**Slim wing servo with a metal case**

**Who needs it, and why**
- A maker of large model gliders, who supplies club training fleets. Wings are thin, landings are rough, and many hands rig the aircraft.

**Performance**
- 13 kg cm (1.27 N m) at stall on 8.4 V, often through a 10 mm horn
- 0.09 s per 60 degrees, unloaded, on 8.4 V
- Travel of at least 50 degrees each way
- Free play at the output of at most 0.5 degrees, since play invites flutter

**What it fits**
- The wing's frame has three M3 posts, each 5 mm across. Two are 36.2 mm apart, which leaves 31.2 mm between them. The third is midway, 28.5 mm from their line.
- The pocket is 11 mm thick, with 44 mm of room along the output shaft.
- Horns have the common 25-tooth socket, 5.05 over 4.52 mm, and an M2.5 screw.
- The receiver has a three-way plug of 2.54 mm pitch, 3 A per contact. It gives 6.0 to 8.4 V and pulses of 900 to 2100 microseconds.

**Hard use**
- A jammed flap must not burn the servo, however long it stays jammed.
- A hand that forces the flap must not drive the position sensor past its ends.
- A club workshop can replace worn drive parts with a small screwdriver and no soldering.

**Mass, volume and cost**
- At most 30 g without the lead
- 5,000 a year
- Factory cost of at most 45 euros

**The maker**
- A small precision machine shop. It can't cut gear teeth finer than module 0.3, or grind holes under 2 mm after hardening.

---

**What the horn does to the servo**

The design torque is 1.29 N m, just over the 1.27 asked. On a 10 mm horn that is a pull of 129 N, 1.9 mm above the case. The pull bends the output shaft as well as twisting it, so bearings and lugs matter as much as teeth.

**A motor as thick as the case**

Torque wants the fattest motor. A 10 mm can in a 10.1 mm bore with 0.5 mm walls needs 11.1 mm, and the pocket has 11. An 8 mm motor would fit inside closed walls, but has only 64% of the cross-section. I therefore make the case 10 mm thick and let the motor show through both broad faces. The bore alone would run out to feather edges, so a slot 3.2 mm wide removes them and leaves 0.21 mm.

The motor is a bought coreless one, 10 x 15 mm. A 20 mm long one would stretch the servo from 39.3 to 44.3 mm, over the 44 allowed.

**A narrow window for the ratio**

At full stall the motor would draw 8.4 V / 2.695 ohm = 3.1 A, too much for a 3 A contact. The controller limits it to 2.8 A, which gives 7 mN m x 2.8 / 3.3 = 5.9 mN m. With a gear efficiency of 0.66, the torque needs at least 325:1. The motor turns at 36,660 rpm with the train idling, so the speed allows about 330:1. I choose 330.1:1.

Four stages would need 4.3:1 each. A last wheel of 43 teeth at module 0.3 has a pitch diameter of 12.9 mm and doesn't fit the pocket. Five stages do: 10:40, 10:43, 10:34, 10:23 and 11:27. The last wheel is 8.52 mm across, in a well of 8.9.

**Folding the train**

The five centre distances add up to 22.8 mm. In a straight row, with the motor's radius and the last wheel's, that makes 32.0 mm before any end wall, and the posts leave 31.2. So the first gear stands outboard of the motor and the second comes back over it. The body is then 30 mm long.

Wheel 4 overlaps the output shaft in plan. It runs in a waist of that shaft, 3.7 mm across, with 0.19 mm to spare. Torsion there is 16 x 1,290 / (pi x 3.7³) = 130 MPa. Bending adds up to 240 with the horn turned 60 degrees, which makes about 330 together, against a core yield of some 600. Fatigue at the waist's corners is still to be worked out.

**Teeth this shop can make**

The last mesh carries 1,290 / 4.05 = 319 N at the pitch circle. I estimate about 950 MPa at the wheel's root, still to be tested. That rules out brass and plastic, so the gears are 16MnCr5, case-hardened. Only the motor's pinion, at 5.9 mN m, is brass, cut from drawn pinion wire.

The last two stages have module 0.3 and are hobbed. Gears 1 and 2 and wheel 3 have finer teeth and are metal injection moulded, which also saves buying a fine hobbing machine. The output's blank is moulded too, with its spline, and its wheel is then hobbed.

A hob can't run out beside a larger wheel. Wheels 3 and 4 are therefore separate, and are pressed over the shortened teeth of their pinions. Their toothed bores drive by the flanks, and relieved corners keep the press from cracking the hard case.

**Shafts and play**

Gear 1 has ground journals in two sintered bushes. Gears 2 to 4 turn on bought hardened pins held at both ends, between bronze shims. This shop can't grind their bores after hardening, so each is paired with a pin from grades 0.002 mm apart. That alone would leave gears 3 and 4 with 0.01 mm of play, or 0.3 degrees at the flap. An outside shop therefore grinds the bores of these two, after their wheels are pressed on, since the press can narrow a bore. Their play is then 0.004 mm, or 0.12 degrees at the flap. The last two wheels lose only 0.015 mm of tooth thickness to backlash, because their play reaches the flap least reduced.

The motor's nose and gear 1's seat each get a position zone of 0.02 mm, since together they set the first mesh.

**Holding the output shaft**

The tooth force is 318.5 / cos 25° = 351 N. Two 5 x 9 x 2.5 ball bearings sit at the top and a plain bush under the wheel, 11.8 mm apart. With the horn along the case, its pull is 25 degrees off the tooth force; I take the worse way round for each support.

- The bearings take 95 N from the teeth and 183 N from the horn, about 275 N together, against 2 x 168 N static.
- The bush takes 256 and 54 N, about 305 N together. A 3 x 6 mm ball bearing carries only some 75 N, so this one is phosphor bronze. Over 1.4 mm of contact it sees 305 / (3 x 1.4) = 73 MPa, or 85 with the horn at 60 degrees; its wear is to be tested.

**Three milled case pieces**

The case holds about 12 g of aluminium. In titanium it would weigh nearly 20 g and in zinc about 30, and either breaks the mass limit. Walls just below the bearings are 0.45 mm thick and every seat needs machining, so a casting would save little at 5,000 a year. All three pieces are milled from 6061-T6 and anodised.

The seams follow the assembly. The middle piece has the gear deck on top and the motor's bore below. The top piece holds the bearings and the upper ends of the pins. The bottom piece covers the board. A spigot and pin 4 locate the top; lips and the motor's can locate the bottom. Four M1.4 x 20 screws pass through two pieces into 3.9 mm of thread in the third.

With the pull across the thickness and the horn pointing to the end, one side lug takes about 144 N. At its root that is 144 x 3.1 / (8 x 2² / 6) = 84 MPa. With the horn turned 60 degrees it takes 252 N, or 146 MPa, against a yield of about 275; fatigue at that sharp corner has yet to be calculated.

**Sensing, stopping and wiring**

A potentiometer under the output reads the angle. A magnet and an angle chip would wear less, but cost more. The controller uses 60 degrees each way. At 70, a notch in the output wheel meets a stop in the deck, well inside the sensor's 220 degrees.

The board is 22.8 x 7.2 mm and lies under the motor, soldered to its tags and screwed to a post of the middle case. Three wires go up to the potentiometer. The three-wire lead leaves through a rubber grommet, whose neck is squeezed in its notch and grips the wires. No wire crosses a moving joint.

In a jam the controller allows 2.8 A for one second at most, then 0.75 A rms. Winding heat falls from 2.8² x 2.55 = 20 W to 1.4 W, or 2 W with the copper at 125 C.

**Assembly and service**

Bushes and pins go into the deck, then the motor and potentiometer from below. Gear 1 drops in first. Gear 4 and the output go in together, in mesh, because of the waist. Gears 3 and 2 follow, then the top case. The board is soldered in the open before the bottom case slides on.

For service, four screws free the top case, and the gears lift out in reverse order.

**Check against the brief**

- Stall torque: 1.29 N m by calculation, for one second at most. The margin is under 2% and rests on the efficiency of 0.66; to be tested.
- Speed: 60 / 666 = 0.090 s by calculation, with no margin; to be tested.
- Travel: met, 60 degrees each way.
- Free play: missed. I estimate about 0.8 degrees: 0.40 from the last three meshes, 0.14 from the output's journals, 0.12 from the ground bores of gears 3 and 4, and 0.14 from the rest. The outside grinding adds cost. Before release, the output's journals and the last three meshes must each lose well over half their play too. How close they can go before the shaft or the teeth bind has to be found by trial, and the model doesn't have these changes yet.
- Posts, pocket and shaft room: met, with a body 30 x 10 mm and 39.3 mm along the shaft.
- Horn, plug and supply: met; the spline is 4.95 over 4.45 mm, for a socket of 5.05 over 4.52, and the motor's current is limited to 2.8 A. Pulses: to be tested with the firmware.
- Jammed flap: to be tested. It depends on the controller's firmware and on how well the case cools the motor.
- Forced flap: the stop acts well before the sensor's ends. Its strength, and that of the gears in landing shocks, is to be tested.
- Workshop repair: met for gears 1 to 4 and the output, which lift out without soldering; their spares are graded to suit the pins, whose grades each servo's leaflet gives. Missed for the motor and its pinion, since the motor is bonded in and soldered to the board, and for the pins, bushes and ball bearings, which are pressed in. The top case with its bearings and bush, and the middle case with its motor, pins, bushes, paired gears, sensor, board and lead, are therefore sold as ready-fitted spares that need only the four case screws and, found by trial, the thickest upper shims that let the gears turn freely; the second will cost much of a new servo.
- Mass: estimated at 27 g, to be weighed.
- Cost: not costed; quotes must show before release whether it keeps to 45 euros. The potentiometer, moulded fine gears and bought pins serve it.

Other weak spots are the open windows and plain seams, which keep out neither water nor dust, and the ball bearings, whose margin of 1.2 holds only if both share the load equally and the pushrod is square to the horn. With the horn turned 60 degrees, the same torque doubles the pull, and a stall there puts about 450 N on them, against 336. Before release something stronger must replace them, such as a bronze bush, if its friction leaves enough torque. The buyer must say whether the wings get wet; if so, the windows need film and the seams sealant.

design.py (build123d, millimetres) builds the pieces and their assembly, and ends with product, the parts list, where each made piece names the folder of its shop programs. Its other words: bodies: what moves as one, the first standing still; joins: how the copies of a body hold; joints: a tree, each at 0 in the pose drawn; couples: gears, screws, belts and cables; cables: drawn only; order: each copy with the way it comes from, and how far; show: about six seconds of the product at work; stands: false if it is held, hung or bolted down; mounted: what a wall, door or bench holds; yearly: how many are made in a year; spec: the ratings, loads, sizes and flows of such a product; drives: what moves each axis; tools: tool points with their payload; tolerances: datums, sizes and fits that matter, by piece. Part 1 of 2:

FILE: design.py
"""Slim metal-case wing servo: 8.4 V, 0.09 s per 60 degrees, 13 kg cm."""

import math
from collections import namedtuple

from build123d import *


# Case. Heights named _Z count from the tip of the bottom lug.
LENGTH, WIDTH, EDGE_R = 30, 10, 1
BOTTOM_H, MIDDLE_H, TOP_H = 12.4, 9.1, 8
LUG_T, LUG_R, LUG_HOLE = 2, 1.3, 3.2  # the holes clear M3 screws
SIDE_LUG_L, SIDE_HOLE_PITCH = 6.1, 36.2
FOOT_LUG_W, FOOT_LUG_L = 10, 6
BASE_Z = FOOT_LUG_L
LOW_SEAM_Z = BASE_Z + BOTTOM_H
TOP_SEAM_Z = LOW_SEAM_Z + MIDDLE_H
TOP_Z = TOP_SEAM_Z + TOP_H
LEAD_IN, THIN_LEAD_IN, SMALL_LEAD_IN = 0.3, 0.2, 0.1  # the lesser ones where a wall is thin
REGISTER_PLAY = 0.02  # a side, off spigot and lips

# Case screws
SCREW_PITCH_X, SCREW_PITCH_Y = 27.2, 7.2
HEAD_D, HEAD_H, RECESS_R, RECESS_DEPTH = 2.8, 1.1, 1.5, 1
CROSS_L, CROSS_W, CROSS_DEPTH = 1.9, 0.4, 0.8
SCREW_D, SCREW_PITCH, SCREW_L, SCREW_HOLE = 1.4, 0.3, 20, 1.6
THREAD_DEPTH, TAP_DRILL_DEPTH = 4.6, 5.5
SCREW_PLACES = [(sx * SCREW_PITCH_X / 2, sy * SCREW_PITCH_Y / 2) for sx, sy in ((-1, -1), (1, 1), (1, -1), (-1, 1))]

# Motor; MOTOR_Z is its front face
MOTOR_X, MOTOR_Z, MOTOR_D, MOTOR_L = -6.8, 24.2, 10, 15
CAN_R, CAP_H, CAP_KEY_W, CAP_KEY_H = 0.5, 1, 0.9, 0.4
CRIMP_X, CRIMP_SLIT, CRIMP_H = (0.4, 1.1), 0.1, 0.7
WINDOW_W, MOTOR_BORE = 3.2, 10.1
CAN_WALL, NOSE_D, NOSE_H, MOTOR_SHAFT_D = 0.5, 3, 0.8, 0.8
TUBE_D, MAGNET_D, MAGNET_L, AIR_GAP, COMMUTATOR_D = 2, 6.8, 9.5, 0.2, 1.6
TERMINAL_Y, TERMINAL_H, TERMINAL_W, TERMINAL_T = 1.5, 1.8, 0.7, 0.3
MOTOR_VOLTS, MOTOR_RPM, MOTOR_STALL_NM, MOTOR_STALL_A = 8.4, 37600, 0.007, 3.3
SUPPLY_OHMS, SHUNT_OHMS, DRAG = 0.14, 0.01, 0.025  # of lead, plug and bridge; the share of the speed that the idle gears take
# The controller limits the current to PEAK_A and sums its heat. After PEAK_SECONDS of it, or sooner if the motor is warm,
# it cuts back to LASTING_A (rms), which keeps the winding under 125 C.
PEAK_A, PEAK_SECONDS, LASTING_A = 2.8, 1, 0.75

# Gear train, from the motor to the output; z is the wheel's underside, and the backlash comes off its teeth
Stage = namedtuple("Stage", "module pinion wheel face z backlash")
STAGES = {
    1: Stage(0.15, 10, 40, 0.8, 25.9, 0.03),
    2: Stage(0.15, 10, 43, 1, 31.7, 0.03),
    3: Stage(0.2, 10, 34, 1.8, 29.6, 0.03),
    4: Stage(0.3, 10, 23, 2.6, 26.4, 0.015),
    5: Stage(0.3, 11, 27, 4.4, 21.7, 0.015),
}
PRESSURE_ANGLE, SHIFT, PINION_ADDENDUM, DEDENDUM = 25, 0.3, 0.95, 1.25  # in modules; pinions are shifted out, wheels in
# Teeth, pins, shims and bushes are greased at assembly; the efficiency is that of the greased train.
GREASE, EFFICIENCY = "synthetic lithium grease with MoS2, NLGI 1", 0.66
RATIO = math.prod(s.wheel / s.pinion for s in STAGES.values())
CENTRES = {n: s.module * (s.pinion + s.wheel) / 2 for n, s in STAGES.items()}
AXIS_X = {0: MOTOR_X, 1: MOTOR_X - CENTRES[1]}  # gear 1 stands outboard of the motor
for n in range(2, 6):
    AXIS_X[n] = AXIS_X[n - 1] + CENTRES[n]
OUTPUT_X = AXIS_X[5]
WHEEL_TOP_Z = {n: s.z + s.face for n, s in STAGES.items()}
RUN_PLAY, SLIP_PLAY, END_PLAY, PRESS, TIP_ROOM, DRAFT = 0.03, 0.01, 0.1, 0.01, 0.2, 0.5
MOTOR_PINION_Z, MOTOR_PINION_L, PINION_PRESS = 25.7, 1.2, 0.012

# Rooms in the case
CEILING_Z, LOW_CEILING_Z, SPIGOT_Z = 33, 29.3, 29.3
WELL_FLOOR_Z = {1: 25.7, 3: 26.1, 5: 21.4}  # under the first wheel, the fourth stage and the fifth
NOSE_BORE_D, NOSE_BORE_Z = NOSE_D + REGISTER_PLAY, 27.1
FIRST_MESH_ZONE = 0.02  # the position of the nose's bore and of gear 1's seat, which set the first mesh
GEAR_ROOM_W, GEAR_ROOM_X0, BEARING_WAY_D = 7.6, -9.7, 9.1
SPIGOT_X0, SPIGOT_X1, SPIGOT_R = -9.2, -4.6, 0.8
PINION_WELL_D, OUTPUT_WELL_W, OUTPUT_WELL_RUN = 4.8, 8.9, 0.5
ROOM_X0, ROOM_X1, ROOM_W, CORNER_R = -11.1, 12.3, 7.8, 2.1
ROOM_X, ROOM_L = (ROOM_X0 + ROOM_X1) / 2, ROOM_X1 - ROOM_X0
LIP_X, LIP_L, LIP_H = 4.5, 11, 0.8
MOTOR_FLOOR_Z, FLOOR_Z = MOTOR_Z - MOTOR_L - 0.2, 6.8
END_WALL, BAY_W, BAY_R = 1, 4.8, 0.8

# Gear 1 turns on journals of its own, in two bronze bushes
JOURNAL_D, JOURNAL_L, JOURNAL_PLAY, BUSH_D, BUSH_L = 0.8, 1.1, 0.02, 2, 1.2
FIRST_HUB_D, FIRST_SHOULDER_D, FIRST_PINION_L = 2.2, 1.2, 1.3
BUSH_Z = (WELL_FLOOR_Z[1] - BUSH_L, CEILING_Z)

# Gears 2 to 4 turn on pins that are held at both ends, with a bronze shim under and over each gear
# seat: its depth in the deck; spare: the room over it in the top case, more than its length may vary;
# play: in the gear, kept by pairing each hardened bore with a pin from grades 0.002 apart. An outside shop
# grinds the bores of gears 3 and 4 first, after their wheels are pressed on
Pin = namedtuple("Pin", "d length floor ceiling seat spare play")
PINS = {
    2: Pin(0.8, 7, SPIGOT_Z, CEILING_Z, 1.8, 0.4, 0.02),
    3: Pin(1.2, 10, WELL_FLOOR_Z[3], CEILING_Z, 1.6, 0.4, 0.004),
    4: Pin(1.5, 14, WELL_FLOOR_Z[5], LOW_CEILING_Z, 2.7, 0.6, 0.004),
}
LID_PLAY = {2: 0.02, 3: 0.02, 4: 0.01}  # only pin 4 and the spigot's two flanks locate the top case
PIN_POINT = 0.2  # the chamfer on a pin, in diameters
SHIM_T, SHIM_RIM, SHIM_PLAY = 0.2, 0.35, 0.05  # the upper one is chosen from 0.15 to 0.25 to set the end play
PIN_Z = {n: p.floor - p.seat for n, p in PINS.items()}
PIN_END_Z = {n: PIN_Z[n] + p.length + p.spare for n, p in PINS.items()}
SHIM_Z = {n: (p.floor, p.ceiling - SHIM_T) for n, p in PINS.items()}
GEAR_Z = {1: WELL_FLOOR_Z[1] - JOURNAL_L, **{n: p.floor + SHIM_T for n, p in PINS.items()}}
GEAR_TOP_Z = {1: CEILING_Z - END_PLAY + JOURNAL_L, **{n: p.ceiling - END_PLAY - SHIM_T for n, p in PINS.items()}}
# Wheels 3 and 4 are pressed over the shortened teeth of their pinions, as far as the full ones.
# Their bores are broached to size before hardening; the chamfer goes on first, and clears the radius at that shoulder
STUB_D, WHEEL_BORE_D, COLLAR_D = {3: 3.2, 4: 3.5}, {3: 2.75, 4: 3.05}, 1.9
BORE_RELIEF_R, BORE_RELIEF_SET = 0.12, 0.075  # in each corner of their toothed bores, centred so far inside it both ways

# Output: the 25-tooth, 5 mm servo spline with V teeth, for horns of 5.05 over 4.52, and an M2.5 thread for the horn screw
SPLINE_D, SPLINE_TEETH, SPLINE_H, SPLINE_CHAMFER, SPLINE_HOLE = 5, 25, 3.8, 0.3, 5.3
SPLINE_ROOT_D, SPLINE_LAND, SPLINE_PLAY = 4.45, 0.15, 0.05  # the bearings slip over the tips
HORN_THREAD, HORN_PITCH, HORN_MOUTH = 2.5, 0.45, 2.8
HORN_THREAD_DEPTH, HORN_DRILL_DEPTH = 4, 5.2
# Two MR95 ball bearings, 168 N static each, share 275 N at stall; the bronze bush under the wheel takes 305 N
BEARING_BORE, BEARING_D, BEARING_W, BEARING_RING, BEARING_GRAMS = 5, 9, 2.5, 0.6, 0.55
BEARING_TOP_Z = TOP_Z - 0.5
BEARING_Z = BEARING_TOP_Z - 2 * BEARING_W
FOOT_BORE, FOOT_D, FOOT_L, FOOT_FLANGE_D, FOOT_PRESS = 3, 4, 2, 4.6, 0.02  # pressed in on a mandrel that sizes its bore
FOOT_Z, FOOT_FLANGE_T = STAGES[5].z - FOOT_L, STAGES[5].z - WELL_FLOOR_Z[5]
RELIEF_D, RELIEF_H, SHOULDER_D, SHOULDER_H, WAIST_D, WAIST_R = 7.6, 0.1, 5.7, 0.6, 3.7, 0.4
KEY_W, KEY_L, KEY_R, KEY_DEPTH = 1.1, 1.7, 0.3, 1.3
KEY_GRIP, KEY_PLAY, KEY_SLIT = 0.06, 0.1, 0.25  # across and along the potentiometer's slit post
TRAVEL, STOP_ANGLE = 60, 70  # each way: the controller's limit, and where the notch in the wheel meets the stop in the deck
STOP_W, STOP_H, STOP_REACH, STOP_R, NOTCH_HUB_D, STOP_ROOT_R = 2, 2.4, 2.4, 0.4, 4.4, 0.8

# Potentiometer, board and insulator
POT_W, POT_H, POT_R, POT_PLAY, POT_SHAFT_D, POT_DISC_D = 6, 2.1, 1.4, 0.1, 2.2, 4.8
POT_TAG_PITCH, POT_TAG_Y, POT_TAG_H = 1.5, 2.4, 1.2
DECK_Z = FOOT_Z
BOARD_GAP, BOARD_T, BOARD_Z = 0.3, 0.8, 8.3  # the gap is to the bottom case's walls
BOARD_L, BOARD_W, BOARD_R = ROOM_L - 2 * BOARD_GAP, ROOM_W - 2 * BOARD_GAP, CORNER_R - BOARD_GAP
POST_X, POST_D, POST_Z, BOARD_SCREW_L, POST_THREAD_DEPTH, POST_DRILL_DEPTH = 3.7, 2.8, BOARD_Z + BOARD_T, 4, 3.8, 4.7
LEAD_PAD_X, LEAD_PAD_PITCH = 9.8, 1.4
LEAD_HOLE, MOTOR_HOLE, POT_HOLE, POT_WIRE_D = 0.7, 1, 0.5, 0.6
FILM_T, FILM_GAP = 0.2, 0.2
LEAD_PADS = [(LEAD_PAD_X - k * LEAD_PAD_PITCH, 0) for k in range(3)]  # ground, supply, signal
MOTOR_PADS = [(MOTOR_X, side * TERMINAL_Y) for side in (1, -1)]
POT_PADS = [(OUTPUT_X + k * POT_TAG_PITCH, POT_TAG_Y) for k in (-1, 0, 1)]

# Lead and grommet; sections are (across, high)
WIRE_D, LEAD_Z = 1.25, 16
FLANGE, FLANGE_L, GROMMET_R = (4, 5.7), 1.4, 0.6
SNOUT_ROOT, SNOUT_TIP, SNOUT_L = (3.3, 5.1), (2.4, 4.5), 1.6
NOTCH_W, NOTCH_H, KEEPER_W, KEEPER_L = 2.6, 2 * (LOW_SEAM_Z - LEAD_Z), 3.6, 0.9
NECK_SQUEEZE = (0.3, 0.2)  # the neck is larger than its notch, and so is pressed onto the lead
NOTCH_LEAD_IN, BAY_Z = 0.4, LOW_SEAM_Z - NOTCH_H - 0.2  # on the notch's mouth and the neck's lower edges
PLUG_L, PLUG_W, PLUG_T, PLUG_PITCH, PLUG_KEY = 14, 7.9, 2.6, 2.54, 0.7  # JR servo plug
LEAD_RUN = [(24, 0.5, 15), (32, 0.7, 35), (46, 0.7, 60)]  # x, rise and twist of the flat lead
LOOP_X, LOOP_R, LOOP_QUARTERS = 64, 9, 7
PLUG_AT = (LOOP_X - LOOP_R, PLUG_L / 2, PLUG_T / 2)

UP = (0, 0, 1)
ON_FLOOR = (Align.CENTER, Align.CENTER, Align.MIN)
FROM_TOP = (Align.CENTER, Align.CENTER, Align.MAX)


def polar(radius, degrees):
    return radius * math.cos(math.radians(degrees)), radius * math.sin(math.radians(degrees))


def layer(sketch, z0, z1, mode=Mode.ADD):
    """Extrudes a plan between two heights."""
    extrude(sketch.moved(Location((0, 0, z0))), z1 - z0, dir=UP, mode=mode)


def disc(x, d, y=0):
    with BuildSketch(mode=Mode.PRIVATE) as plan:
        with Locations((x, y)):
            Circle(d / 2)
    return plan.sketch


def oblong(x, length, width, radius=0, y=0):
    with BuildSketch(mode=Mode.PRIVATE) as plan:
        with Locations((x, y)):
            RectangleRounded(length, width, radius) if radius else Rectangle(length, width)
    return plan.sketch


def half_section(*points):
    """Points (radius, z) for a revolve about z."""
    with BuildSketch(Plane.XZ, mode=Mode.PRIVATE) as section:
        Polygon(*points, align=None)
    return section.sketch


def seat(x, y, d, mouth, floor, lead_in):
    """Cuts a flat-bottomed bore with a chamfered mouth."""
    r, way = d / 2, math.copysign(1, floor - mouth)
    section = half_section((0, mouth), (r + lead_in, mouth), (r, mouth + way * lead_in), (r, floor), (0, floor))
    revolve(section.moved(Location((x, y, 0))), Axis((x, y, 0), UP), mode=Mode.SUBTRACT)


def mouth(plan, z, way, lead_in):
    """Chamfers the mouth, at z, of a pocket that goes up (way 1) or down (-1) from there."""
    extrude(plan.moved(Location((0, 0, z + way * lead_in))), lead_in, dir=(0, 0, -way), taper=-45, mode=Mode.SUBTRACT)


# ---------------------------------------------------------------- teeth


def pinion_d(n):
    return STAGES[n].module * (STAGES[n].pinion + 2 * PINION_ADDENDUM + 2 * SHIFT)


def wheel_d(n):
    return STAGES[n].module * (STAGES[n].wheel + 2 - 2 * SHIFT)


def toothed(module, teeth, shift, outer_d, backlash=0):
    """Involute teeth, two arcs a flank, with rounded roots; one tooth points along +x."""
    alpha, pitch_r = math.radians(PRESSURE_ANGLE), module * teeth / 2
    base, root, tip = pitch_r * math.cos(alpha), pitch_r + module * (shift - DEDENDUM), outer_d / 2
    thickness = module * (math.pi / 2 + 2 * shift * math.tan(alpha)) - backlash
    roll = lambda r: math.sqrt(max(0, (r / base) ** 2 - 1))
    half = lambda r: math.degrees(thickness / (2 * pitch_r) + math.tan(alpha) - alpha - roll(r) + math.atan(roll(r)))
    foot, step = max(base, root + 0.25 * module), 360 / teeth
    radii = [foot + share * (tip - foot) for share in (0, 0.12, 0.35, 0.65, 1)]
    with BuildSketch(mode=Mode.PRIVATE) as plan:
        with BuildLine():
            for at in (k * step for k in range(teeth)):
                rising, falling = [polar(r, at - half(r)) for r in radii], [polar(r, at + half(r)) for r in reversed(radii)]
                tooth = [*rising, polar(tip, at), *falling, polar(root, at + step / 2), polar(foot, at + step - half(foot))]
                for k in range(0, len(tooth) - 1, 2):
                    ThreePointArc(*tooth[k : k + 3])
        make_face()
    return plan.sketch


def pinion_plan(n, outer_d=None):
    return toothed(STAGES[n].module, STAGES[n].pinion, SHIFT, outer_d or pinion_d(n))


def wheel_plan(n):
    return toothed(STAGES[n].module, STAGES[n].wheel, -SHIFT, wheel_d(n), STAGES[n].backlash)


def mesh_angles():
    """How far each axis is turned when the output is at neutral and all teeth mesh."""
    angles = {5: 0}
    for n in range(5, 0, -1):
        stage, toward = STAGES[n], 0 if AXIS_X[n] > AXIS_X[n - 1] else 180
        angles[n - 1] = (toward + (stage.wheel * (toward + 180 - angles[n]) - 180) / stage.pinion) % (360 / stage.pinion)
    return angles


# ---------------------------------------------------------------- gears
# The last two stages are hobbed. Teeth under module 0.3 and the spline are metal injection moulded, not hobbed


def drafted(d, root, end):
    """Half section of a hub that is d across at its root and draws toward its end."""
    return half_section((0, root), (d / 2, root), (d / 2 - abs(end - root) * math.tan(math.radians(DRAFT)), end), (0, end))


def journal(d, root, end, lead_in):
    """Half section of a shaft's chamfered end."""
    return half_section((0, root), (d / 2, root), (d / 2, end - math.copysign(lead_in, end - root)), (d / 2 - lead_in, end), (0, end))


def gear_heights(n):
    """The underside and top of gear n's wheel, and its whole length, from its lower end."""
    return tuple(round(z - GEAR_Z[n], 3) for z in (STAGES[n].z, WHEEL_TOP_Z[n], GEAR_TOP_Z[n]))


def gear_bore(n):
    return PINS[n].d + PINS[n].play


def first_gear(stock):
    """Wheel 1 and pinion 2 on one shaft, with stock on its journals."""
    low, high, length = gear_heights(1)
    teeth_top = WHEEL_TOP_Z[2] - GEAR_Z[1]
    with BuildPart() as part:
        layer(wheel_plan(1), low, high)
        revolve(drafted(FIRST_HUB_D, high, teeth_top - FIRST_PINION_L), Axis.Z)
        layer(pinion_plan(2), teeth_top - FIRST_PINION_L, teeth_top)
        layer(disc(0, FIRST_SHOULDER_D), JOURNAL_L, length - JOURNAL_L)
        for root, end in ((JOURNAL_L, 0), (length - JOURNAL_L, length)):
            revolve(journal(JOURNAL_D - JOURNAL_PLAY + 2 * stock, root, end, THIN_LEAD_IN), Axis.Z)
    return part.part


def make_first_gear():
    return first_gear(0)


def second_gear(bore):
    """Pinion 3 under wheel 2, with a plain bore."""
    low, _, length = gear_heights(2)
    with BuildPart() as part:
        layer(pinion_plan(3), 0, low)
        layer(wheel_plan(2), low, length)
        layer(disc(0, bore), 0, length, Mode.SUBTRACT)
    return part.part


def make_second_gear():
    with BuildPart() as part:
        add(second_gear(gear_bore(2)))
        seat(0, 0, gear_bore(2), 0, gear_heights(2)[2], SMALL_LEAD_IN)
    return part.part


def pinion_profile(n):
    """Outside (radius, z) of the turned blank of gear n's pinion: full teeth, the stub for the wheel, and a collar if the gear is longer."""
    (low, high, length), tip, stub = gear_heights(n), pinion_d(n + 1) / 2, STUB_D[n] / 2
    points = [(tip - THIN_LEAD_IN, 0), (tip, THIN_LEAD_IN), (tip, low), (stub, low), (stub, high - THIN_LEAD_IN), (stub - THIN_LEAD_IN, high)]
    return points + [(COLLAR_D / 2, high), (COLLAR_D / 2, length)] * (length > high)


def hobbed_pinion(n):
    length = gear_heights(n)[2]
    with BuildPart() as part:
        layer(pinion_plan(n + 1), 0, length)
        revolve(half_section((0, 0), *pinion_profile(n), (0, length)), Axis.Z, mode=Mode.INTERSECT)
        seat(0, 0, gear_bore(n), 0, length, THIN_LEAD_IN)
    return part.part


def make_fourth_pinion():
    return hobbed_pinion(3)


def make_fifth_pinion():
    return hobbed_pinion(4)


def wheel_bore_plan(n):
    """The toothed bore of wheel n: tight on the tips of its pinion's stub, and driving by the flanks.
    Its corners are relieved, so that the press doesn't crack the hard case."""
    with BuildSketch(mode=Mode.PRIVATE) as plan:
        add(pinion_plan(n + 1, STUB_D[n] - PRESS))
        corner = plan.vertices().sort_by(Axis.X)[-1]
        with PolarLocations(corner.X - BORE_RELIEF_SET, STAGES[n + 1].pinion):
            with GridLocations(0, 2 * (abs(corner.Y) - BORE_RELIEF_SET), 1, 2):
                Circle(BORE_RELIEF_R)
        Circle(WHEEL_BORE_D[n] / 2)
    return plan.sketch


def third_gear(bore):
    """Wheel 3, with a plain bore that is chamfered toward its pinion's shoulder."""
    face = STAGES[3].face
    with BuildPart() as part:
        layer(wheel_plan(3), 0, face)
        seat(0, 0, bore, 0, face, LEAD_IN + (WHEEL_BORE_D[3] - bore) / 2)
    return part.part


def make_third_gear():
    with BuildPart() as part:
        add(third_gear(WHEEL_BORE_D[3]))
        layer(wheel_bore_plan(3), 0, STAGES[3].face, Mode.SUBTRACT)
    return part.part


def wheel_profile():
    """Outside (radius, z) of the turned blank of wheel 4."""
    tip, face = wheel_d(4) / 2, STAGES[4].face
    return [(tip - SMALL_LEAD_IN, 0), (tip, SMALL_LEAD_IN), (tip, face - SMALL_LEAD_IN), (tip - SMALL_LEAD_IN, face)]


def make_fourth_gear():
    face = STAGES[4].face
    with BuildPart() as part:
        layer(wheel_plan(4), 0, face)
        revolve(half_section((0, 0), *wheel_profile(), (0, face)), Axis.Z, mode=Mode.INTERSECT)
        seat(0, 0, WHEEL_BORE_D[4], 0, face, LEAD_IN)
        layer(wheel_bore_plan(4), 0, face, Mode.SUBTRACT)
    return part.part


def make_motor_pinion():
    with BuildPart() as part:
        layer(pinion_plan(1), 0, MOTOR_PINION_L)
        Cylinder((MOTOR_SHAFT_D - PINION_PRESS) / 2, MOTOR_PINION_L, align=ON_FLOOR, mode=Mode.SUBTRACT)
    return part.part


LOWER_JOURNAL, UPPER_JOURNAL = FOOT_BORE - SLIP_PLAY, BEARING_BORE - SLIP_PLAY
OUTPUT_Z = FOOT_Z + END_PLAY
OUTPUT_L = TOP_Z + SPLINE_H - OUTPUT_Z
WHEEL_LOW, WHEEL_HIGH = STAGES[5].z - OUTPUT_Z, WHEEL_TOP_Z[5] - OUTPUT_Z
SHOULDER, SPLINE_LOW = BEARING_Z - END_PLAY - OUTPUT_Z, BEARING_TOP_Z - OUTPUT_Z


def spline_plan():
    tip, root, step = (SPLINE_D - SPLINE_PLAY) / 2, SPLINE_ROOT_D / 2, 360 / SPLINE_TEETH
    crest, foot = math.degrees(SPLINE_LAND / 2 / tip), step / 2 - math.degrees(SPLINE_LAND / 2 / root)
    with BuildSketch(mode=Mode.PRIVATE) as plan:
        Polygon(*[polar(r, k * step + a) for k in range(SPLINE_TEETH) for r, a in ((root, -foot), (tip, -crest), (tip, crest), (root, foot))], align=None)
    return plan.sketch


def notch_plan():
    """The sector of the output wheel that passes over the stop; the pinion never reaches it."""
    far = Vector(polar(WIDTH, STOP_ANGLE)) + Vector(polar(STOP_W / 2, STOP_ANGLE + 90))
    apex = (-STOP_W / 2 / math.sin(math.radians(STOP_ANGLE)), 0)
    with BuildSketch(mode=Mode.PRIVATE) as plan:
        Polygon(apex, (far.X, -far.Y), (2 * WIDTH, 0), (far.X, far.Y), align=None)
        Circle(NOTCH_HUB_D / 2, mode=Mode.SUBTRACT)
        fillet([v for v in plan.vertices() if abs(v.Y) < NOTCH_HUB_D and v.X < WIDTH], STOP_R)
    return plan.sketch


def output_blank(wheel, stock):
    """The output gear with that plan for its wheel, and with stock on its two journals. Wheel 4 runs in its waist."""
    spline_r, waist_top = (SPLINE_D - SPLINE_PLAY) / 2, SHOULDER - SHOULDER_H
    with BuildPart() as part:
        layer(wheel, WHEEL_LOW, WHEEL_HIGH)
        layer(notch_plan(), WHEEL_LOW, WHEEL_LOW + STOP_H, Mode.SUBTRACT)
        revolve(journal(LOWER_JOURNAL + 2 * stock, WHEEL_LOW, 0, LEAD_IN), Axis.Z)
        layer(disc(0, SHOULDER_D), WHEEL_HIGH, SHOULDER)
        with BuildSketch(Plane.XZ):
            with Locations((WAIST_D / 2, WHEEL_HIGH)):
                RectangleRounded(SHOULDER_D, waist_top - WHEEL_HIGH, WAIST_R, align=(Align.MIN, Align.MIN))
        revolve(axis=Axis.Z, mode=Mode.SUBTRACT)
        layer(disc(0, UPPER_JOURNAL + 2 * stock), SHOULDER, SPLINE_LOW)
        layer(spline_plan(), SPLINE_LOW, OUTPUT_L)
        edge = half_section((spline_r - SPLINE_CHAMFER, OUTPUT_L), (spline_r + 1, OUTPUT_L), (spline_r + 1, OUTPUT_L - SPLINE_CHAMFER - 1))
        revolve(edge, Axis.Z, mode=Mode.SUBTRACT)
        layer(oblong(0, KEY_L, KEY_W, KEY_R), 0, KEY_DEPTH, Mode.SUBTRACT)  # takes the potentiometer's post
    return part.part


def make_output_gear():
    core_r = (HORN_THREAD - HORN_PITCH) / 2
    end = OUTPUT_L - HORN_DRILL_DEPTH
    with BuildPart() as part:
        add(output_blank(wheel_plan(5), 0))
        seat(0, 0, HORN_THREAD, OUTPUT_L, OUTPUT_L - HORN_THREAD_DEPTH, (HORN_MOUTH - HORN_THREAD) / 2)
        revolve(half_section((0, OUTPUT_L), (core_r, OUTPUT_L), (core_r, end), (0, end - 0.6 * core_r)), Axis.Z, mode=Mode.SUBTRACT)
    return part.part


def bush_profile():
    """Outside (radius, z) of the output's bush; the wheel's hub runs on its flange."""
    r, under_flange = (FOOT_D + FOOT_PRESS) / 2, FOOT_L - FOOT_FLANGE_T
    return [(r - THIN_LEAD_IN, 0), (r, THIN_LEAD_IN), (r, under_flange), (FOOT_FLANGE_D / 2, under_flange), (FOOT_FLANGE_D / 2, FOOT_L)]


def make_output_bush():
    with BuildPart() as part:
        revolve(half_section((0, 0), *bush_profile(), (0, FOOT_L)), Axis.Z)
        seat(0, 0, FOOT_BORE, FOOT_L, 0, THIN_LEAD_IN)
    return part.part


# ---------------------------------------------------------------- case


def case_plan():
    return oblong(0, LENGTH, WIDTH, EDGE_R)


def obround(x0, x1, width):
    """x0 and x1 are the centres of its ends."""
    with BuildSketch(mode=Mode.PRIVATE) as plan:
        with Locations(((x0 + x1) / 2, 0)):
            SlotCenterToCenter(x1 - x0, width)
    return plan.sketch


def gear_room_plan(end):
    """The room in the top case, from gear 1 to gear end; the spigot fits between its flanks."""
    return obround(GEAR_ROOM_X0, AXIS_X[end], GEAR_ROOM_W)


def spigot_plan():
    return oblong((SPIGOT_X0 + SPIGOT_X1) / 2, SPIGOT_X1 - SPIGOT_X0, GEAR_ROOM_W - 2 * REGISTER_PLAY, SPIGOT_R)


def lips_plan():
    return oblong(LIP_X, LIP_L, ROOM_W - 2 * REGISTER_PLAY)


def pot_plan(play=0):
    return oblong(0, POT_W + play, POT_W + play, POT_R + play / 2)


def room_plan(gap=0):
    """The room for the board in the bottom case."""
    return oblong(ROOM_X, ROOM_L - 2 * gap, ROOM_W - 2 * gap, CORNER_R - gap)


def recess_plan(x, y):
    """A screw's recess, open to the corner."""
    reach = 2 * RECESS_R
    return oblong(x + math.copysign(reach - RECESS_R, x), 2 * reach, 2 * reach, RECESS_R, y + math.copysign(reach - RECESS_R, y))


def output_well_plan():
    return obround(OUTPUT_X, OUTPUT_X + OUTPUT_WELL_RUN, OUTPUT_WELL_W)


def stop_plan():
    """The floor of the output's well, round the stop that stands on it."""
    with BuildSketch(mode=Mode.PRIVATE) as plan:
        add(output_well_plan())
        add(oblong(OUTPUT_X + STOP_REACH + WIDTH / 2, WIDTH, STOP_W, STOP_R), mode=Mode.SUBTRACT)
        fillet(plan.vertices().group_by(Axis.X)[-1], STOP_ROOT_R)
    return plan.sketch


# Round wells in the deck: x, diameter, floor
WELLS = {
    "wheel 1": (AXIS_X[1], wheel_d(1) + 1.5 * TIP_ROOM, WELL_FLOOR_Z[1]),
    "pinion 4": (AXIS_X[3], PINION_WELL_D, WELL_FLOOR_Z[3]),
    "wheel 4": (AXIS_X[4], GEAR_ROOM_W, WELL_FLOOR_Z[3]),
    "pinion 5": (AXIS_X[4], PINION_WELL_D, WELL_FLOOR_Z[5]),
}


def bay_plan():
    """Room for the grommet's keeper, between the two screw bosses."""
    return oblong(LENGTH / 2 - END_WALL - BAY_W / 2, BAY_W, BAY_W, BAY_R)


def grommet_notch_plan():
    return oblong(LENGTH / 2, 4 * END_WALL, NOTCH_W)


def make_top_case():
    z = lambda height: height - TOP_SEAM_Z
    with BuildPart() as part:
        layer(case_plan(), 0, TOP_H)
        with BuildSketch(Plane.XZ):
            with Locations((0, TOP_H / 2)):
                RectangleRounded(LENGTH + 2 * SIDE_LUG_L, TOP_H, LUG_R)
                with GridLocations(SIDE_HOLE_PITCH, 0, 2, 1):
                    Circle(LUG_HOLE / 2, mode=Mode.SUBTRACT)
        extrude(amount=LUG_T / 2, both=True)
        for x, y in SCREW_PLACES:
            layer(recess_plan(x, y), TOP_H - RECESS_DEPTH, TOP_H, Mode.SUBTRACT)
            layer(disc(x, SCREW_HOLE, y), 0, TOP_H, Mode.SUBTRACT)
        layer(gear_room_plan(4), 0, z(LOW_CEILING_Z), Mode.SUBTRACT)  # takes in the whole of wheel 4
        mouth(gear_room_plan(4), 0, 1, LEAD_IN)
        layer(gear_room_plan(3), z(LOW_CEILING_Z), z(CEILING_Z), Mode.SUBTRACT)
        seat(OUTPUT_X, 0, BEARING_WAY_D, 0, z(BEARING_Z), THIN_LEAD_IN)  # guides the bearings to their seat
        layer(disc(OUTPUT_X, BEARING_D - PRESS), z(BEARING_Z), z(BEARING_TOP_Z), Mode.SUBTRACT)
        layer(disc(OUTPUT_X, RELIEF_D), z(BEARING_Z), z(BEARING_TOP_Z) + RELIEF_H, Mode.SUBTRACT)  # clears the inner ring
        layer(disc(OUTPUT_X, SPLINE_HOLE), 0, TOP_H, Mode.SUBTRACT)
        seat(AXIS_X[1], 0, BUSH_D - PRESS, z(CEILING_Z), z(CEILING_Z + BUSH_L), THIN_LEAD_IN)
        for n, pin in PINS.items():
            seat(AXIS_X[n], 0, pin.d + LID_PLAY[n], z(pin.ceiling), z(PIN_END_Z[n]), THIN_LEAD_IN)
    return part.part


def make_middle_case():
    z = lambda height: height - LOW_SEAM_Z
    with BuildPart() as part:
        layer(case_plan(), 0, MIDDLE_H)
        layer(spigot_plan(), MIDDLE_H, z(SPIGOT_Z))  # clocks the top case, and carries pin 2
        chamfer(part.edges().group_by(Axis.Z)[-1], LEAD_IN)
        layer(lips_plan(), -LIP_H, 0)  # clock the bottom case
        chamfer(part.edges().group_by(Axis.Z)[0], LEAD_IN)
        layer(disc(POST_X, POST_D), z(POST_Z), -LIP_H)  # carries the board
        seat(POST_X, 0, SCREW_D, z(POST_Z), z(POST_Z) + POST_THREAD_DEPTH, SMALL_LEAD_IN)
        layer(disc(POST_X, SCREW_D - SCREW_PITCH), z(POST_Z), z(POST_Z) + POST_DRILL_DEPTH, Mode.SUBTRACT)
        for x, d, floor in WELLS.values():
            layer(disc(x, d), z(floor), z(SPIGOT_Z), Mode.SUBTRACT)
        layer(output_well_plan(), z(WELL_FLOOR_Z[5] + STOP_H), MIDDLE_H, Mode.SUBTRACT)
        layer(stop_plan(), z(WELL_FLOOR_Z[5]), z(WELL_FLOOR_Z[5] + STOP_H), Mode.SUBTRACT)
        seat(OUTPUT_X, 0, FOOT_D, z(WELL_FLOOR_Z[5]), z(DECK_Z), SMALL_LEAD_IN)
        seat(AXIS_X[1], 0, BUSH_D - PRESS, z(WELL_FLOOR_Z[1]), z(BUSH_Z[0]), THIN_LEAD_IN)
        for n, pin in PINS.items():
            seat(AXIS_X[n], 0, pin.d - PRESS, z(pin.floor), z(PIN_Z[n]), SMALL_LEAD_IN)
        layer(disc(MOTOR_X, MOTOR_BORE), 0, z(MOTOR_Z), Mode.SUBTRACT)  # too thin at the windows for a chamfer: the can's round edge leads in
        layer(oblong(MOTOR_X, WINDOW_W, WIDTH), 0, z(MOTOR_Z), Mode.SUBTRACT)
        seat(MOTOR_X, 0, NOSE_BORE_D, z(MOTOR_Z), z(NOSE_BORE_Z), LEAD_IN)  # opens into the first wheel's well
        layer(pot_plan(POT_PLAY).moved(Location((OUTPUT_X, 0))), -LIP_H, z(DECK_Z), Mode.SUBTRACT)
        mouth(pot_plan(POT_PLAY).moved(Location((OUTPUT_X, 0))), -LIP_H, 1, THIN_LEAD_IN)
        for x, y in SCREW_PLACES:
            layer(disc(x, SCREW_HOLE, y), 0, MIDDLE_H, Mode.SUBTRACT)
    return part.part


def make_bottom_case():
    z = lambda height: height - BASE_Z
    with BuildPart() as part:
        with BuildSketch(Plane.XZ):
            RectangleRounded(FOOT_LUG_W, 2 * FOOT_LUG_L, LUG_R)
            with Locations((0, -FOOT_LUG_L / 2)):
                Circle(LUG_HOLE / 2, mode=Mode.SUBTRACT)
        extrude(amount=LUG_T / 2, both=True)
        layer(case_plan(), 0, BOTTOM_H)
        rooms = [
            (disc(MOTOR_X, MOTOR_BORE), MOTOR_FLOOR_Z),
            (oblong(MOTOR_X, WINDOW_W, WIDTH), MOTOR_FLOOR_Z),
            (room_plan(), FLOOR_Z),
            (bay_plan(), BAY_Z),
            (grommet_notch_plan(), LOW_SEAM_Z - NOTCH_H),
        ]
        for room, floor in rooms:
            layer(room, z(floor), BOTTOM_H, Mode.SUBTRACT)
        mouth(room_plan(), BOTTOM_H, -1, LEAD_IN)
        mouth(grommet_notch_plan(), BOTTOM_H, -1, NOTCH_LEAD_IN)
        for x, y in SCREW_PLACES:
            seat(x, y, SCREW_D, BOTTOM_H, BOTTOM_H - THREAD_DEPTH, SMALL_LEAD_IN)
            layer(disc(x, SCREW_D - SCREW_PITCH, y), BOTTOM_H - TAP_DRILL_DEPTH, BOTTOM_H, Mode.SUBTRACT)
    return part.part


# ---------------------------------------------------------------- board, insulator, grommet


def make_board():
    with BuildPart() as part:
        with BuildSketch():
            RectangleRounded(BOARD_L, BOARD_W, BOARD_R)
            for pads, d in ((LEAD_PADS, LEAD_HOLE), (MOTOR_PADS, MOTOR_HOLE), (POT_PADS, POT_HOLE), ([(POST_X, 0)], SCREW_HOLE)):
                with Locations(*[(x - ROOM_X, y) for x, y in pads]):
                    Circle(d / 2, mode=Mode.SUBTRACT)
        extrude(amount=BOARD_T)
    return part.part


FILM_L, FILM_W, FILM_R = ROOM_L - 2 * FILM_GAP, ROOM_W - 2 * FILM_GAP, CORNER_R - FILM_GAP


def make_insulator():
    """Lines the floor under the board."""
    with BuildPart() as part:
        layer(oblong(0, FILM_L, FILM_W, FILM_R), 0, FILM_T)
    return part.part


def lead_slot():
    with BuildSketch(Plane.YZ, mode=Mode.PRIVATE) as slot:
        SlotOverall(3 * WIRE_D, WIRE_D, rotation=90)
    return slot.sketch


def grommet_body():
    """The lead runs along x; x = 0 is the case's end face."""
    with BuildPart() as part:
        with BuildSketch(Plane.YZ):
            RectangleRounded(*FLANGE, GROMMET_R)
        extrude(amount=FLANGE_L)
        fillet(part.edges().group_by(Axis.X)[-1], GROMMET_R / 3)
        for x, size in ((FLANGE_L, SNOUT_ROOT), (FLANGE_L + SNOUT_L, SNOUT_TIP)):
            with BuildSketch(Plane.YZ.offset(x)):
                RectangleRounded(*size, GROMMET_R)
        loft()
        for x, width, length in ((0, NOTCH_W + NECK_SQUEEZE[0], END_WALL), (-END_WALL, KEEPER_W, KEEPER_L)):
            with BuildSketch(Plane.YZ.offset(x)) as section:
                Rectangle(width, NOTCH_H + NECK_SQUEEZE[1])
                chamfer(section.vertices().group_by(Axis.Y)[0], NOTCH_LEAD_IN)
            extrude(amount=-length)
    return part.part


def make_grommet():
    with BuildPart() as part:
        add(grommet_body())
        extrude(lead_slot(), FLANGE_L + SNOUT_L, both=True, mode=Mode.SUBTRACT)
    return part.part


# ---------------------------------------------------------------- bought parts


def cap_keys(z):
    with BuildPart(mode=Mode.PRIVATE) as keys:
        with Locations((-CAP_KEY_W / 4, 0, z)):
            Box(CAP_KEY_W, MOTOR_D, CAP_KEY_H, align=ON_FLOOR)
    return keys.part


def make_motor_can():
    """Shell, bearing tube and magnet; the front face is z = 0."""
    rim = CAP_H - MOTOR_L
    with BuildPart() as part:
        layer(disc(0, MOTOR_D), rim, 0)
        fillet(part.edges().group_by(Axis.Z)[-1], CAN_R)
        layer(disc(0, MOTOR_D - 2 * CAN_WALL), rim, -CAN_WALL, Mode.SUBTRACT)
        layer(disc(0, NOSE_D), 0, NOSE_H)
        chamfer(part.edges().group_by(Axis.Z)[-1], SMALL_LEAD_IN)
        layer(disc(0, TUBE_D), -2 * CAN_WALL, 0)
        layer(disc(0, MAGNET_D), -2 * CAN_WALL - MAGNET_L, -2 * CAN_WALL)
        layer(disc(0, MOTOR_SHAFT_D + RUN_PLAY), rim, NOSE_H, Mode.SUBTRACT)
        add(cap_keys(rim), mode=Mode.SUBTRACT)
        for x in CRIMP_X:
            layer(oblong(x, CRIMP_SLIT, MOTOR_D), rim, rim + CRIMP_H, Mode.SUBTRACT)
    return part.part


def make_motor_cap():
    """Brush cap, with its two tags, which are soldered into the board."""
    rim, inside = CAP_H - MOTOR_L, MOTOR_D - 2 * CAN_WALL
    with BuildPart() as part:
        add(cap_keys(rim))
        layer(disc(0, MOTOR_D - 2 * SMALL_LEAD_IN), -MOTOR_L, 0, Mode.INTERSECT)
        layer(disc(0, MOTOR_D - 2 * SMALL_LEAD_IN), -MOTOR_L, rim)
        chamfer(part.edges().group_by(Axis.Z)[0], LEAD_IN)
        layer(disc(0, inside), rim, rim + CAP_H)
        layer(disc(0, 2 * COMMUTATOR_D), rim, rim + CAP_H, Mode.SUBTRACT)
        with Locations(*[(0, side * TERMINAL_Y, -MOTOR_L) for side in (1, -1)]):
            Box(TERMINAL_W, TERMINAL_T, TERMINAL_H, align=FROM_TOP)
    return part.part


def make_motor_rotor():
    """Shaft, commutator and cup winding."""
    foot, cup = CAP_H - MOTOR_L + AIR_GAP, -2 * CAN_WALL - MAGNET_L - 2 * AIR_GAP
    with BuildPart() as part:
        layer(disc(0, MOTOR_D - 2 * CAN_WALL - 2 * AIR_GAP), cup - CAP_H, -2 * CAN_WALL)
        layer(disc(0, MAGNET_D + 2 * AIR_GAP), cup, 0, Mode.SUBTRACT)
        layer(disc(0, COMMUTATOR_D), foot, cup)
        layer(disc(0, MOTOR_SHAFT_D), cup, MOTOR_PINION_Z + MOTOR_PINION_L - MOTOR_Z)
        chamfer(part.edges().group_by(Axis.Z)[-1], SMALL_LEAD_IN)
    return part.part


def make_potentiometer():
    """Housing with its three tags; the face that lies on the deck is z = 0."""
    with BuildPart() as part:
        layer(pot_plan(), -POT_H, 0)
        chamfer(part.edges().group_by(Axis.Z)[-1], LEAD_IN)
        layer(disc(0, POT_SHAFT_D + RUN_PLAY), -POT_H / 2, 0, Mode.SUBTRACT)
        layer(disc(0, POT_DISC_D + 2 * AIR_GAP), -3 * POT_H / 4 - END_PLAY, -POT_H / 3 + END_PLAY, Mode.SUBTRACT)
        with Locations((0, POT_TAG_Y, -POT_H)):
            with GridLocations(POT_TAG_PITCH, 0, 3, 1):
                Box(TERMINAL_W, TERMINAL_T, POT_TAG_H, align=FROM_TOP)
    return part.part


def make_wiper_shaft():
    """The potentiometer's rotor; its slit post springs into the output gear, and so has no play."""
    with BuildPart() as part:
        layer(disc(0, POT_DISC_D), -3 * POT_H / 4, -POT_H / 3)
        layer(disc(0, POT_SHAFT_D), -POT_H / 3, 0)
        layer(oblong(0, KEY_L - KEY_PLAY, KEY_W + KEY_GRIP, KEY_R + KEY_PLAY), 0, KEY_DEPTH)
        chamfer(part.edges().group_by(Axis.Z)[-1], LEAD_IN)
        layer(oblong(0, KEY_L, KEY_SLIT), 0, KEY_DEPTH, Mode.SUBTRACT)
    return part.part


def ring(inner_d, outer_d, height, edge=0):
    with BuildPart() as part:
        with BuildSketch():
            Circle(outer_d / 2)
            if inner_d:
                Circle(inner_d / 2, mode=Mode.SUBTRACT)
        extrude(amount=height)
        if edge:
            chamfer(part.edges().filter_by(GeomType.CIRCLE), edge)
    return part.part


def make_inner_ring():
    return ring(BEARING_BORE, BEARING_BORE + 2 * BEARING_RING, BEARING_W, SMALL_LEAD_IN)


def make_outer_ring():
    with BuildPart() as part:
        add(ring(BEARING_D - 2 * BEARING_RING, BEARING_D, BEARING_W, SMALL_LEAD_IN))
        with Locations((0, 0, LEAD_IN)):
            add(ring(BEARING_BORE + 2 * BEARING_RING + 2 * RUN_PLAY, BEARING_D - 2 * BEARING_RING, BEARING_W - 2 * LEAD_IN))
    return part.part


def make_gear_bush():
    return ring(JOURNAL_D, BUSH_D, BUSH_L, SMALL_LEAD_IN)


def make_pin(n):
    return ring(0, PINS[n].d, PINS[n].length, PIN_POINT * PINS[n].d)


def make_shim(n):
    return ring(PINS[n].d + SHIM_PLAY, PINS[n].d + 2 * SHIM_RIM, SHIM_T)


def make_screw(length):
    with BuildPart() as part:
        layer(disc(0, HEAD_D), 0, HEAD_H)
        fillet(part.edges().group_by(Axis.Z)[-1], 0.6 * HEAD_H)
        fillet(part.edges().group_by(Axis.Z)[0], SMALL_LEAD_IN)
        layer(disc(0, SCREW_D), -length, 0)
        chamfer(part.edges().group_by(Axis.Z)[0], SCREW_PITCH / 2)
        for side in (Plane.XZ, Plane.YZ):
            with BuildSketch(side):
                Polygon((-CROSS_L / 2, HEAD_H), (-CROSS_W / 2, HEAD_H - CROSS_DEPTH), (CROSS_W / 2, HEAD_H - CROSS_DEPTH), (CROSS_L / 2, HEAD_H), align=None)
            extrude(amount=CROSS_W / 2, both=True, mode=Mode.SUBTRACT)
    return part.part


def make_plug():
    """Three sockets for 0.64 mm square pins; two chamfered corners key it. The wires enter at y = 0."""
    with BuildPart() as part:
        Box(PLUG_W, PLUG_L, PLUG_T, align=(Align.CENTER, Align.MIN, Align.CENTER))
        chamfer(part.edges().filter_by(Axis.Y).group_by(Axis.Z)[-1], PLUG_KEY)
        for y, size in ((0, (WIRE_D + 0.3, 4, WIRE_D + 0.3)), (PLUG_L, (1, 12, 1))):
            with Locations((0, y, 0)):
                with GridLocations(PLUG_PITCH, 0, 3, 1):
                    Box(*size, mode=Mode.SUBTRACT)
        with Locations((0, PLUG_L / 2 - 1, PLUG_T / 2)):  # latch windows
            with GridLocations(PLUG_PITCH, 0, 3, 1):
                Box(1.4, 2, 1, mode=Mode.SUBTRACT)
    return part.part


# ---------------------------------------------------------------- wires


def lead_wire(k):
    """Wire k of the lead, counted from the lowest, from its hole in the board to the plug."""
    x, side, along = LEAD_PADS[k][0], k - 1, (1, 0, 0)
    z, bend_x = LEAD_Z + side * WIRE_D, LENGTH / 2 - END_WALL - KEEPER_L / 2
    way = [((x, 0, BOARD_Z + BOARD_T), UP), ((x, 0, z - (bend_x - x)), UP), ((bend_x, 0, z), along), ((LENGTH / 2 + FLANGE_L + SNOUT_L, 0, z), along)]
    for reach, rise, twist in LEAD_RUN:
        high, aside = polar(side * WIRE_D, -twist)
        way.append(((reach, aside, LEAD_Z + rise + high), along))
    plug_x, plug_y, plug_z = PLUG_AT
    fall = (LEAD_Z - plug_z) / LOOP_QUARTERS
    for i in range(LOOP_QUARTERS):
        dx, dy = polar(LOOP_R + side * WIRE_D, 90 * i - 90)
        way.append(((LOOP_X + dx, LOOP_R + dy, LEAD_Z - i * fall), (*polar(1, 90 * i), -fall / (LOOP_R * math.pi / 2))))
    return way + [((plug_x - side * PLUG_PITCH, plug_y + y, plug_z), (0, -1, 0)) for y in (1, -2)]


def sensor_wire(k):
    x, y = POT_PADS[k]
    low, high = BOARD_Z + BOARD_T, DECK_Z - POT_H - POT_TAG_H
    return [((x, y, low), UP), ((x, y + POT_WIRE_D, (low + high) / 2), UP), ((x, y, high), UP)]

def cable(d, finish, way):
    return {"d": d, "finish": finish, "through": [["case", list(point), list(direction)] for point, direction in way]}


TURN = mesh_angles()
on_axis = lambda n, z, turned=True: Location((AXIS_X[n], 0, z), (0, 0, TURN[n] * turned))

if __name__ == "__main__":
    screw, bush, outer_ring, inner_ring = make_screw(SCREW_L), make_gear_bush(), make_outer_ring(), make_inner_ring()
    shims = {n: make_shim(n) for n in PINS}
    assembly = Compound(children=[
        Location((0, 0, LOW_SEAM_Z)) * make_middle_case(),  # Middle case-1
        Location((0, 0, TOP_SEAM_Z)) * make_top_case(),  # Top case-1
        Location((0, 0, BASE_Z)) * make_bottom_case(),  # Bottom case-1
        *[Location((x, y, TOP_Z - RECESS_DEPTH)) * screw for x, y in SCREW_PLACES],  # Case screw
        on_axis(0, MOTOR_Z, False) * make_motor_can(),  # Motor can-1
        on_axis(0, MOTOR_Z, False) * make_motor_cap(),  # Motor cap-1
        on_axis(0, MOTOR_Z) * make_motor_rotor(),  # Motor rotor-1
        on_axis(0, MOTOR_PINION_Z) * make_motor_pinion(),  # Motor pinion-1
        on_axis(1, GEAR_Z[1]) * make_first_gear(),  # First gear-1
        on_axis(2, GEAR_Z[2]) * make_second_gear(),  # Second gear-1
        on_axis(3, STAGES[3].z) * make_third_gear(),  # Third gear-1
        on_axis(3, GEAR_Z[3]) * make_fourth_pinion(),  # Fourth pinion-1
        on_axis(4, STAGES[4].z) * make_fourth_gear(),  # Fourth gear-1
        on_axis(4, GEAR_Z[4]) * make_fifth_pinion(),  # Fifth pinion-1
        on_axis(5, OUTPUT_Z) * make_output_gear(),  # Output gear-1
        *[on_axis(1, z, False) * bush for z in BUSH_Z],  # Gear bush
        on_axis(2, PIN_Z[2], False) * make_pin(2),  # Second pin-1
        on_axis(3, PIN_Z[3], False) * make_pin(3),  # Third pin-1
        on_axis(4, PIN_Z[4], False) * make_pin(4),  # Fourth pin-1
        *[on_axis(2, z, False) * shims[2] for z in SHIM_Z[2]],  # Second shim
        *[on_axis(3, z, False) * shims[3] for z in SHIM_Z[3]],  # Third shim
        *[on_axis(4, z, False) * shims[4] for z in SHIM_Z[4]],  # Fourth shim
        *[on_axis(5, z) * outer_ring for z in (BEARING_Z + BEARING_W, BEARING_Z)],  # Upper bearing outer
        *[on_axis(5, z) * inner_ring for z in (BEARING_Z + BEARING_W, BEARING_Z)],  # Upper bearing inner
        on_axis(5, FOOT_Z) * make_output_bush(),  # Output bush-1
        on_axis(5, DECK_Z) * make_potentiometer(),  # Potentiometer-1
        on_axis(5, DECK_Z) * make_wiper_shaft(),  # Wiper shaft-1
        Location((ROOM_X, 0, BOARD_Z)) * make_board(),  # Board-1
        Location((POST_X, 0, BOARD_Z), (180, 0, 0)) * make_screw(BOARD_SCREW_L),  # Board screw-1
        Location((ROOM_X, 0, FLOOR_Z)) * make_insulator(),  # Insulator-1
        Location((LENGTH / 2, 0, LEAD_Z)) * make_grommet(),  # Grommet-1
        Location(PLUG_AT, (0, 0, 180)) * make_plug(),  # Plug-1
    ])

ALUMINIUM, GEAR_STEEL, BRONZE = "aluminium 6061-T6", "case-hardening steel 16MnCr5", "phosphor bronze"
SILVER, RED = "#d4d7da anodised aluminium", "#b8252b anodised aluminium"
NTH = {1: "First", 2: "Second", 3: "Third", 4: "Fourth"}
WHEELS = {**{n: f"{name} gear-1" for n, name in NTH.items()}, 5: "Output gear-1"}
PINIONS = {1: "Motor pinion-1", 2: WHEELS[1], 3: WHEELS[2], 4: "Fourth pinion-1", 5: "Fifth pinion-1"}
BODIES = {0: "rotor", **{n: f"gear {n}" for n in NTH}, 5: "output"}
MOTOR = f"coreless DC motor {MOTOR_D} x {MOTOR_L}, {MOTOR_VOLTS} V, {MOTOR_RPM} rpm, stall {MOTOR_STALL_NM * 1000:g} mNm at {MOTOR_STALL_A} A, winding 125 C"
POTENTIOMETER = f"servo potentiometer 5 kOhm, {POT_W} mm, 220 degrees"
BEARING = f"ball bearing MR95 {BEARING_BORE}x{BEARING_D}x{BEARING_W}, greased"
MOTOR_OHMS = MOTOR_VOLTS / MOTOR_STALL_A
STALL_A = min(PEAK_A, MOTOR_VOLTS / (MOTOR_OHMS + SUPPLY_OHMS + SHUNT_OHMS))
STALL_NM = round(MOTOR_STALL_NM * STALL_A / MOTOR_STALL_A * RATIO * EFFICIENCY, 2)
HORN_R, HORN_Z = 10, TOP_Z + SPLINE_H / 2
DOWN = (0, 0, -1)


def screw_piece(length, grams):
    return {"bought": f"cross-recessed pan head screw M{SCREW_D}x{length}, nickel-plated, with a thread-locking patch", "material": "bolt steel 23MnB4", "finish": "chrome", "grams": grams,
            "threads": [{"male": True, "d": SCREW_D, "pitch": SCREW_PITCH, "from": [0, 0, 0], "to": [0, 0, -length]}]}


def gear_group(n):
    return {"group": BODIES[n], "steps": [{"put": [PINIONS[n + 1]]}, {"put": [WHEELS[n]], "from": UP, "travel": 5}]}


product = {
    "name": "Slim metal-case wing servo",
    "yearly": 5000,
    "pieces": {
        "Top case": {"folder": "top_case", "material": ALUMINIUM, "finish": SILVER},
        "Middle case": {"folder": "middle_case", "material": ALUMINIUM, "finish": RED},
        "Bottom case": {"folder": "bottom_case", "material": ALUMINIUM, "finish": SILVER},
        "Motor pinion": {"folder": "motor_pinion", "material": "brass C360", "finish": "brass"},
        **{name: {"folder": name.lower().replace(" ", "_"), "material": GEAR_STEEL, "finish": "steel"} for name in (*(f"{nth} gear" for nth in NTH.values()), "Fourth pinion", "Fifth pinion")},
        "Output gear": {"folder": "output_gear", "material": GEAR_STEEL, "finish": "nickel"},
        "Output bush": {"folder": "output_bush", "material": BRONZE, "finish": "bronze"},
        "Board": {"folder": "board", "material": "FR4", "finish": "green plastic"},
        "Insulator": {"folder": "insulator", "material": "PET", "finish": "#d08a1e plastic"},
        "Grommet": {"folder": "grommet", "material": "TPE", "finish": "black rubber"},
        "Case screw": screw_piece(SCREW_L, 0.28),
        "Board screw": screw_piece(BOARD_SCREW_L, 0.09),
        "Motor can": {"bought": MOTOR, "material": "steel DC01", "finish": "nickel", "grams": 5},
        "Motor cap": {"bought": MOTOR, "material": "PBT-GF30", "finish": "black plastic", "grams": 0.3},
        "Motor rotor": {"bought": MOTOR, "material": "copper", "finish": "copper", "grams": 1.5},
        "Gear bush": {"bought": f"sintered bronze bush {JOURNAL_D}x{BUSH_D}x{BUSH_L}, oil-filled", "material": "sintered bronze", "finish": "bronze"},
        **{f"{NTH[n]} pin": {"bought": f"hardened and ground dowel pin {p.d}x{p.length}, graded", "material": "bearing steel 100Cr6", "finish": "steel"} for n, p in PINS.items()},
        **{f"{NTH[n]} shim": {"bought": f"shim washer {p.d}x{p.d + 2 * SHIM_RIM:g}x{SHIM_T}", "material": BRONZE, "finish": "bronze"} for n, p in PINS.items()},
        **{f"Upper bearing {name}": {"bought": BEARING, "material": "bearing steel 100Cr6", "finish": "steel", "grams": round(share * BEARING_GRAMS, 2)} for name, share in (("outer", 0.7), ("inner", 0.3))},
        "Potentiometer": {"bought": POTENTIOMETER, "material": "PBT-GF30", "finish": "black plastic", "grams": 0.2},
        "Wiper shaft": {"bought": POTENTIOMETER, "material": "acetal (POM)", "finish": "white plastic", "grams": 0.05},
        "Plug": {"bought": "JR servo plug, 3 crimped contacts at 2.54 mm, 3 A", "material": "PA6", "finish": "black plastic", "grams": 0.5},
    },
    "bodies": {
        "case": ["Middle case-1"],
        "rotor": ["Motor rotor-1", "Motor pinion-1"],
        **{BODIES[n]: sorted({WHEELS[n], PINIONS[n + 1]}) for n in NTH},
        # The inner rings are slip fits, which the journal takes round by friction
        "output": ["Output gear-1", "Upper bearing inner-1", "Upper bearing inner-2", "Wiper shaft-1"],
    },
    "joins": [
        ["Motor can-1", "Middle case-1", "glue"],
        ["Motor pinion-1", "Motor rotor-1", "press"],
        *[[WHEELS[n], PINIONS[n + 1], "press"] for n in STUB_D],
        *[[f"{NTH[n]} pin-1", "Middle case-1", "press"] for n in PINS],
        ["Gear bush-1", "Middle case-1", "press"],
        ["Gear bush-2", "Top case-1", "press"],
        ["Upper bearing outer-1", "Top case-1", "press"],
        ["Upper bearing outer-2", "Top case-1", "press"],
        ["Output bush-1", "Middle case-1", "press"],
        ["Wiper shaft-1", "Output gear-1", "press"],
        ["Potentiometer-1", "Middle case-1", "glue"],
        ["Board-1", "Motor cap-1", "solder"],
        ["Insulator-1", "Bottom case-1", "glue"],
    ],
    "joints": [
        {"name": "output", "type": "hinge", "on": "case", "moves": "output", "at": [OUTPUT_X, 0, TOP_Z], "axis": UP, "range": [-TRAVEL, TRAVEL]},
        *[{"name": BODIES[n], "type": "hinge", "on": "case", "moves": BODIES[n], "at": [AXIS_X[n], 0, STAGES[n + 1].z], "axis": UP} for n in range(4, -1, -1)],
    ],
    "couples": [
        {"follows": BODIES[n - 1], "drive": BODIES[n], "ratio": -STAGES[n].wheel / STAGES[n].pinion, "between": [PINIONS[n], WHEELS[n]]} for n in range(5, 0, -1)
    ],
    # Peak is the stall torque at the current limit, after the losses in the gears. Rated is a third of it: 0.6 A to hold, 0.7 A rms to and fro.
    "drives": [{"joint": "output", "by": ["Motor can-1", "Motor rotor-1"], "rated": round(STALL_NM / 3, 2), "peak": STALL_NM, "speed": round(MOTOR_RPM * (1 - DRAG) * 6 / RATIO), "brake": False}],
    # The 13 kg are no weight on the spline, but a pushrod's pull at stall, across the axis, on a 10 mm horn
    "tools": [{"on": "Output gear-1", "at": [OUTPUT_X, 0, TOP_Z + SPLINE_H], "payload_kg": 13}],
    # Supply: 6.0 to 8.4 V from the receiver by the red and brown wires (26 AWG), 2.8 A at most, to the board's H-bridge Q1 to Q4 (5 A).
    # Logic: 3.3 V, 10 mA, from the regulator U2, for the controller U1, which drives the bridge's gates, and for the potentiometer.
    # Motor: its two tags are soldered into the bridge's outputs. U1 reads its current at the shunt R7, limits it, and cuts it back in a stall.
    # Potentiometer: ground, wiper and 3.3 V by three wires; the wiper goes to U1's converter.
    # Command: 900 to 2100 us pulses by the yellow wire, through R1 to U1's timer. There is no brake, fan or stop button.
    "cables": [
        *[cable(WIRE_D, finish, lead_wire(k)) for k, finish in enumerate(("#5a2a28 plastic", "#d3201f plastic", "#e8bd2a plastic"))],
        *[cable(POT_WIRE_D, finish, sensor_wire(k)) for k, finish in enumerate(("black plastic", "white plastic", "red plastic"))],
    ],
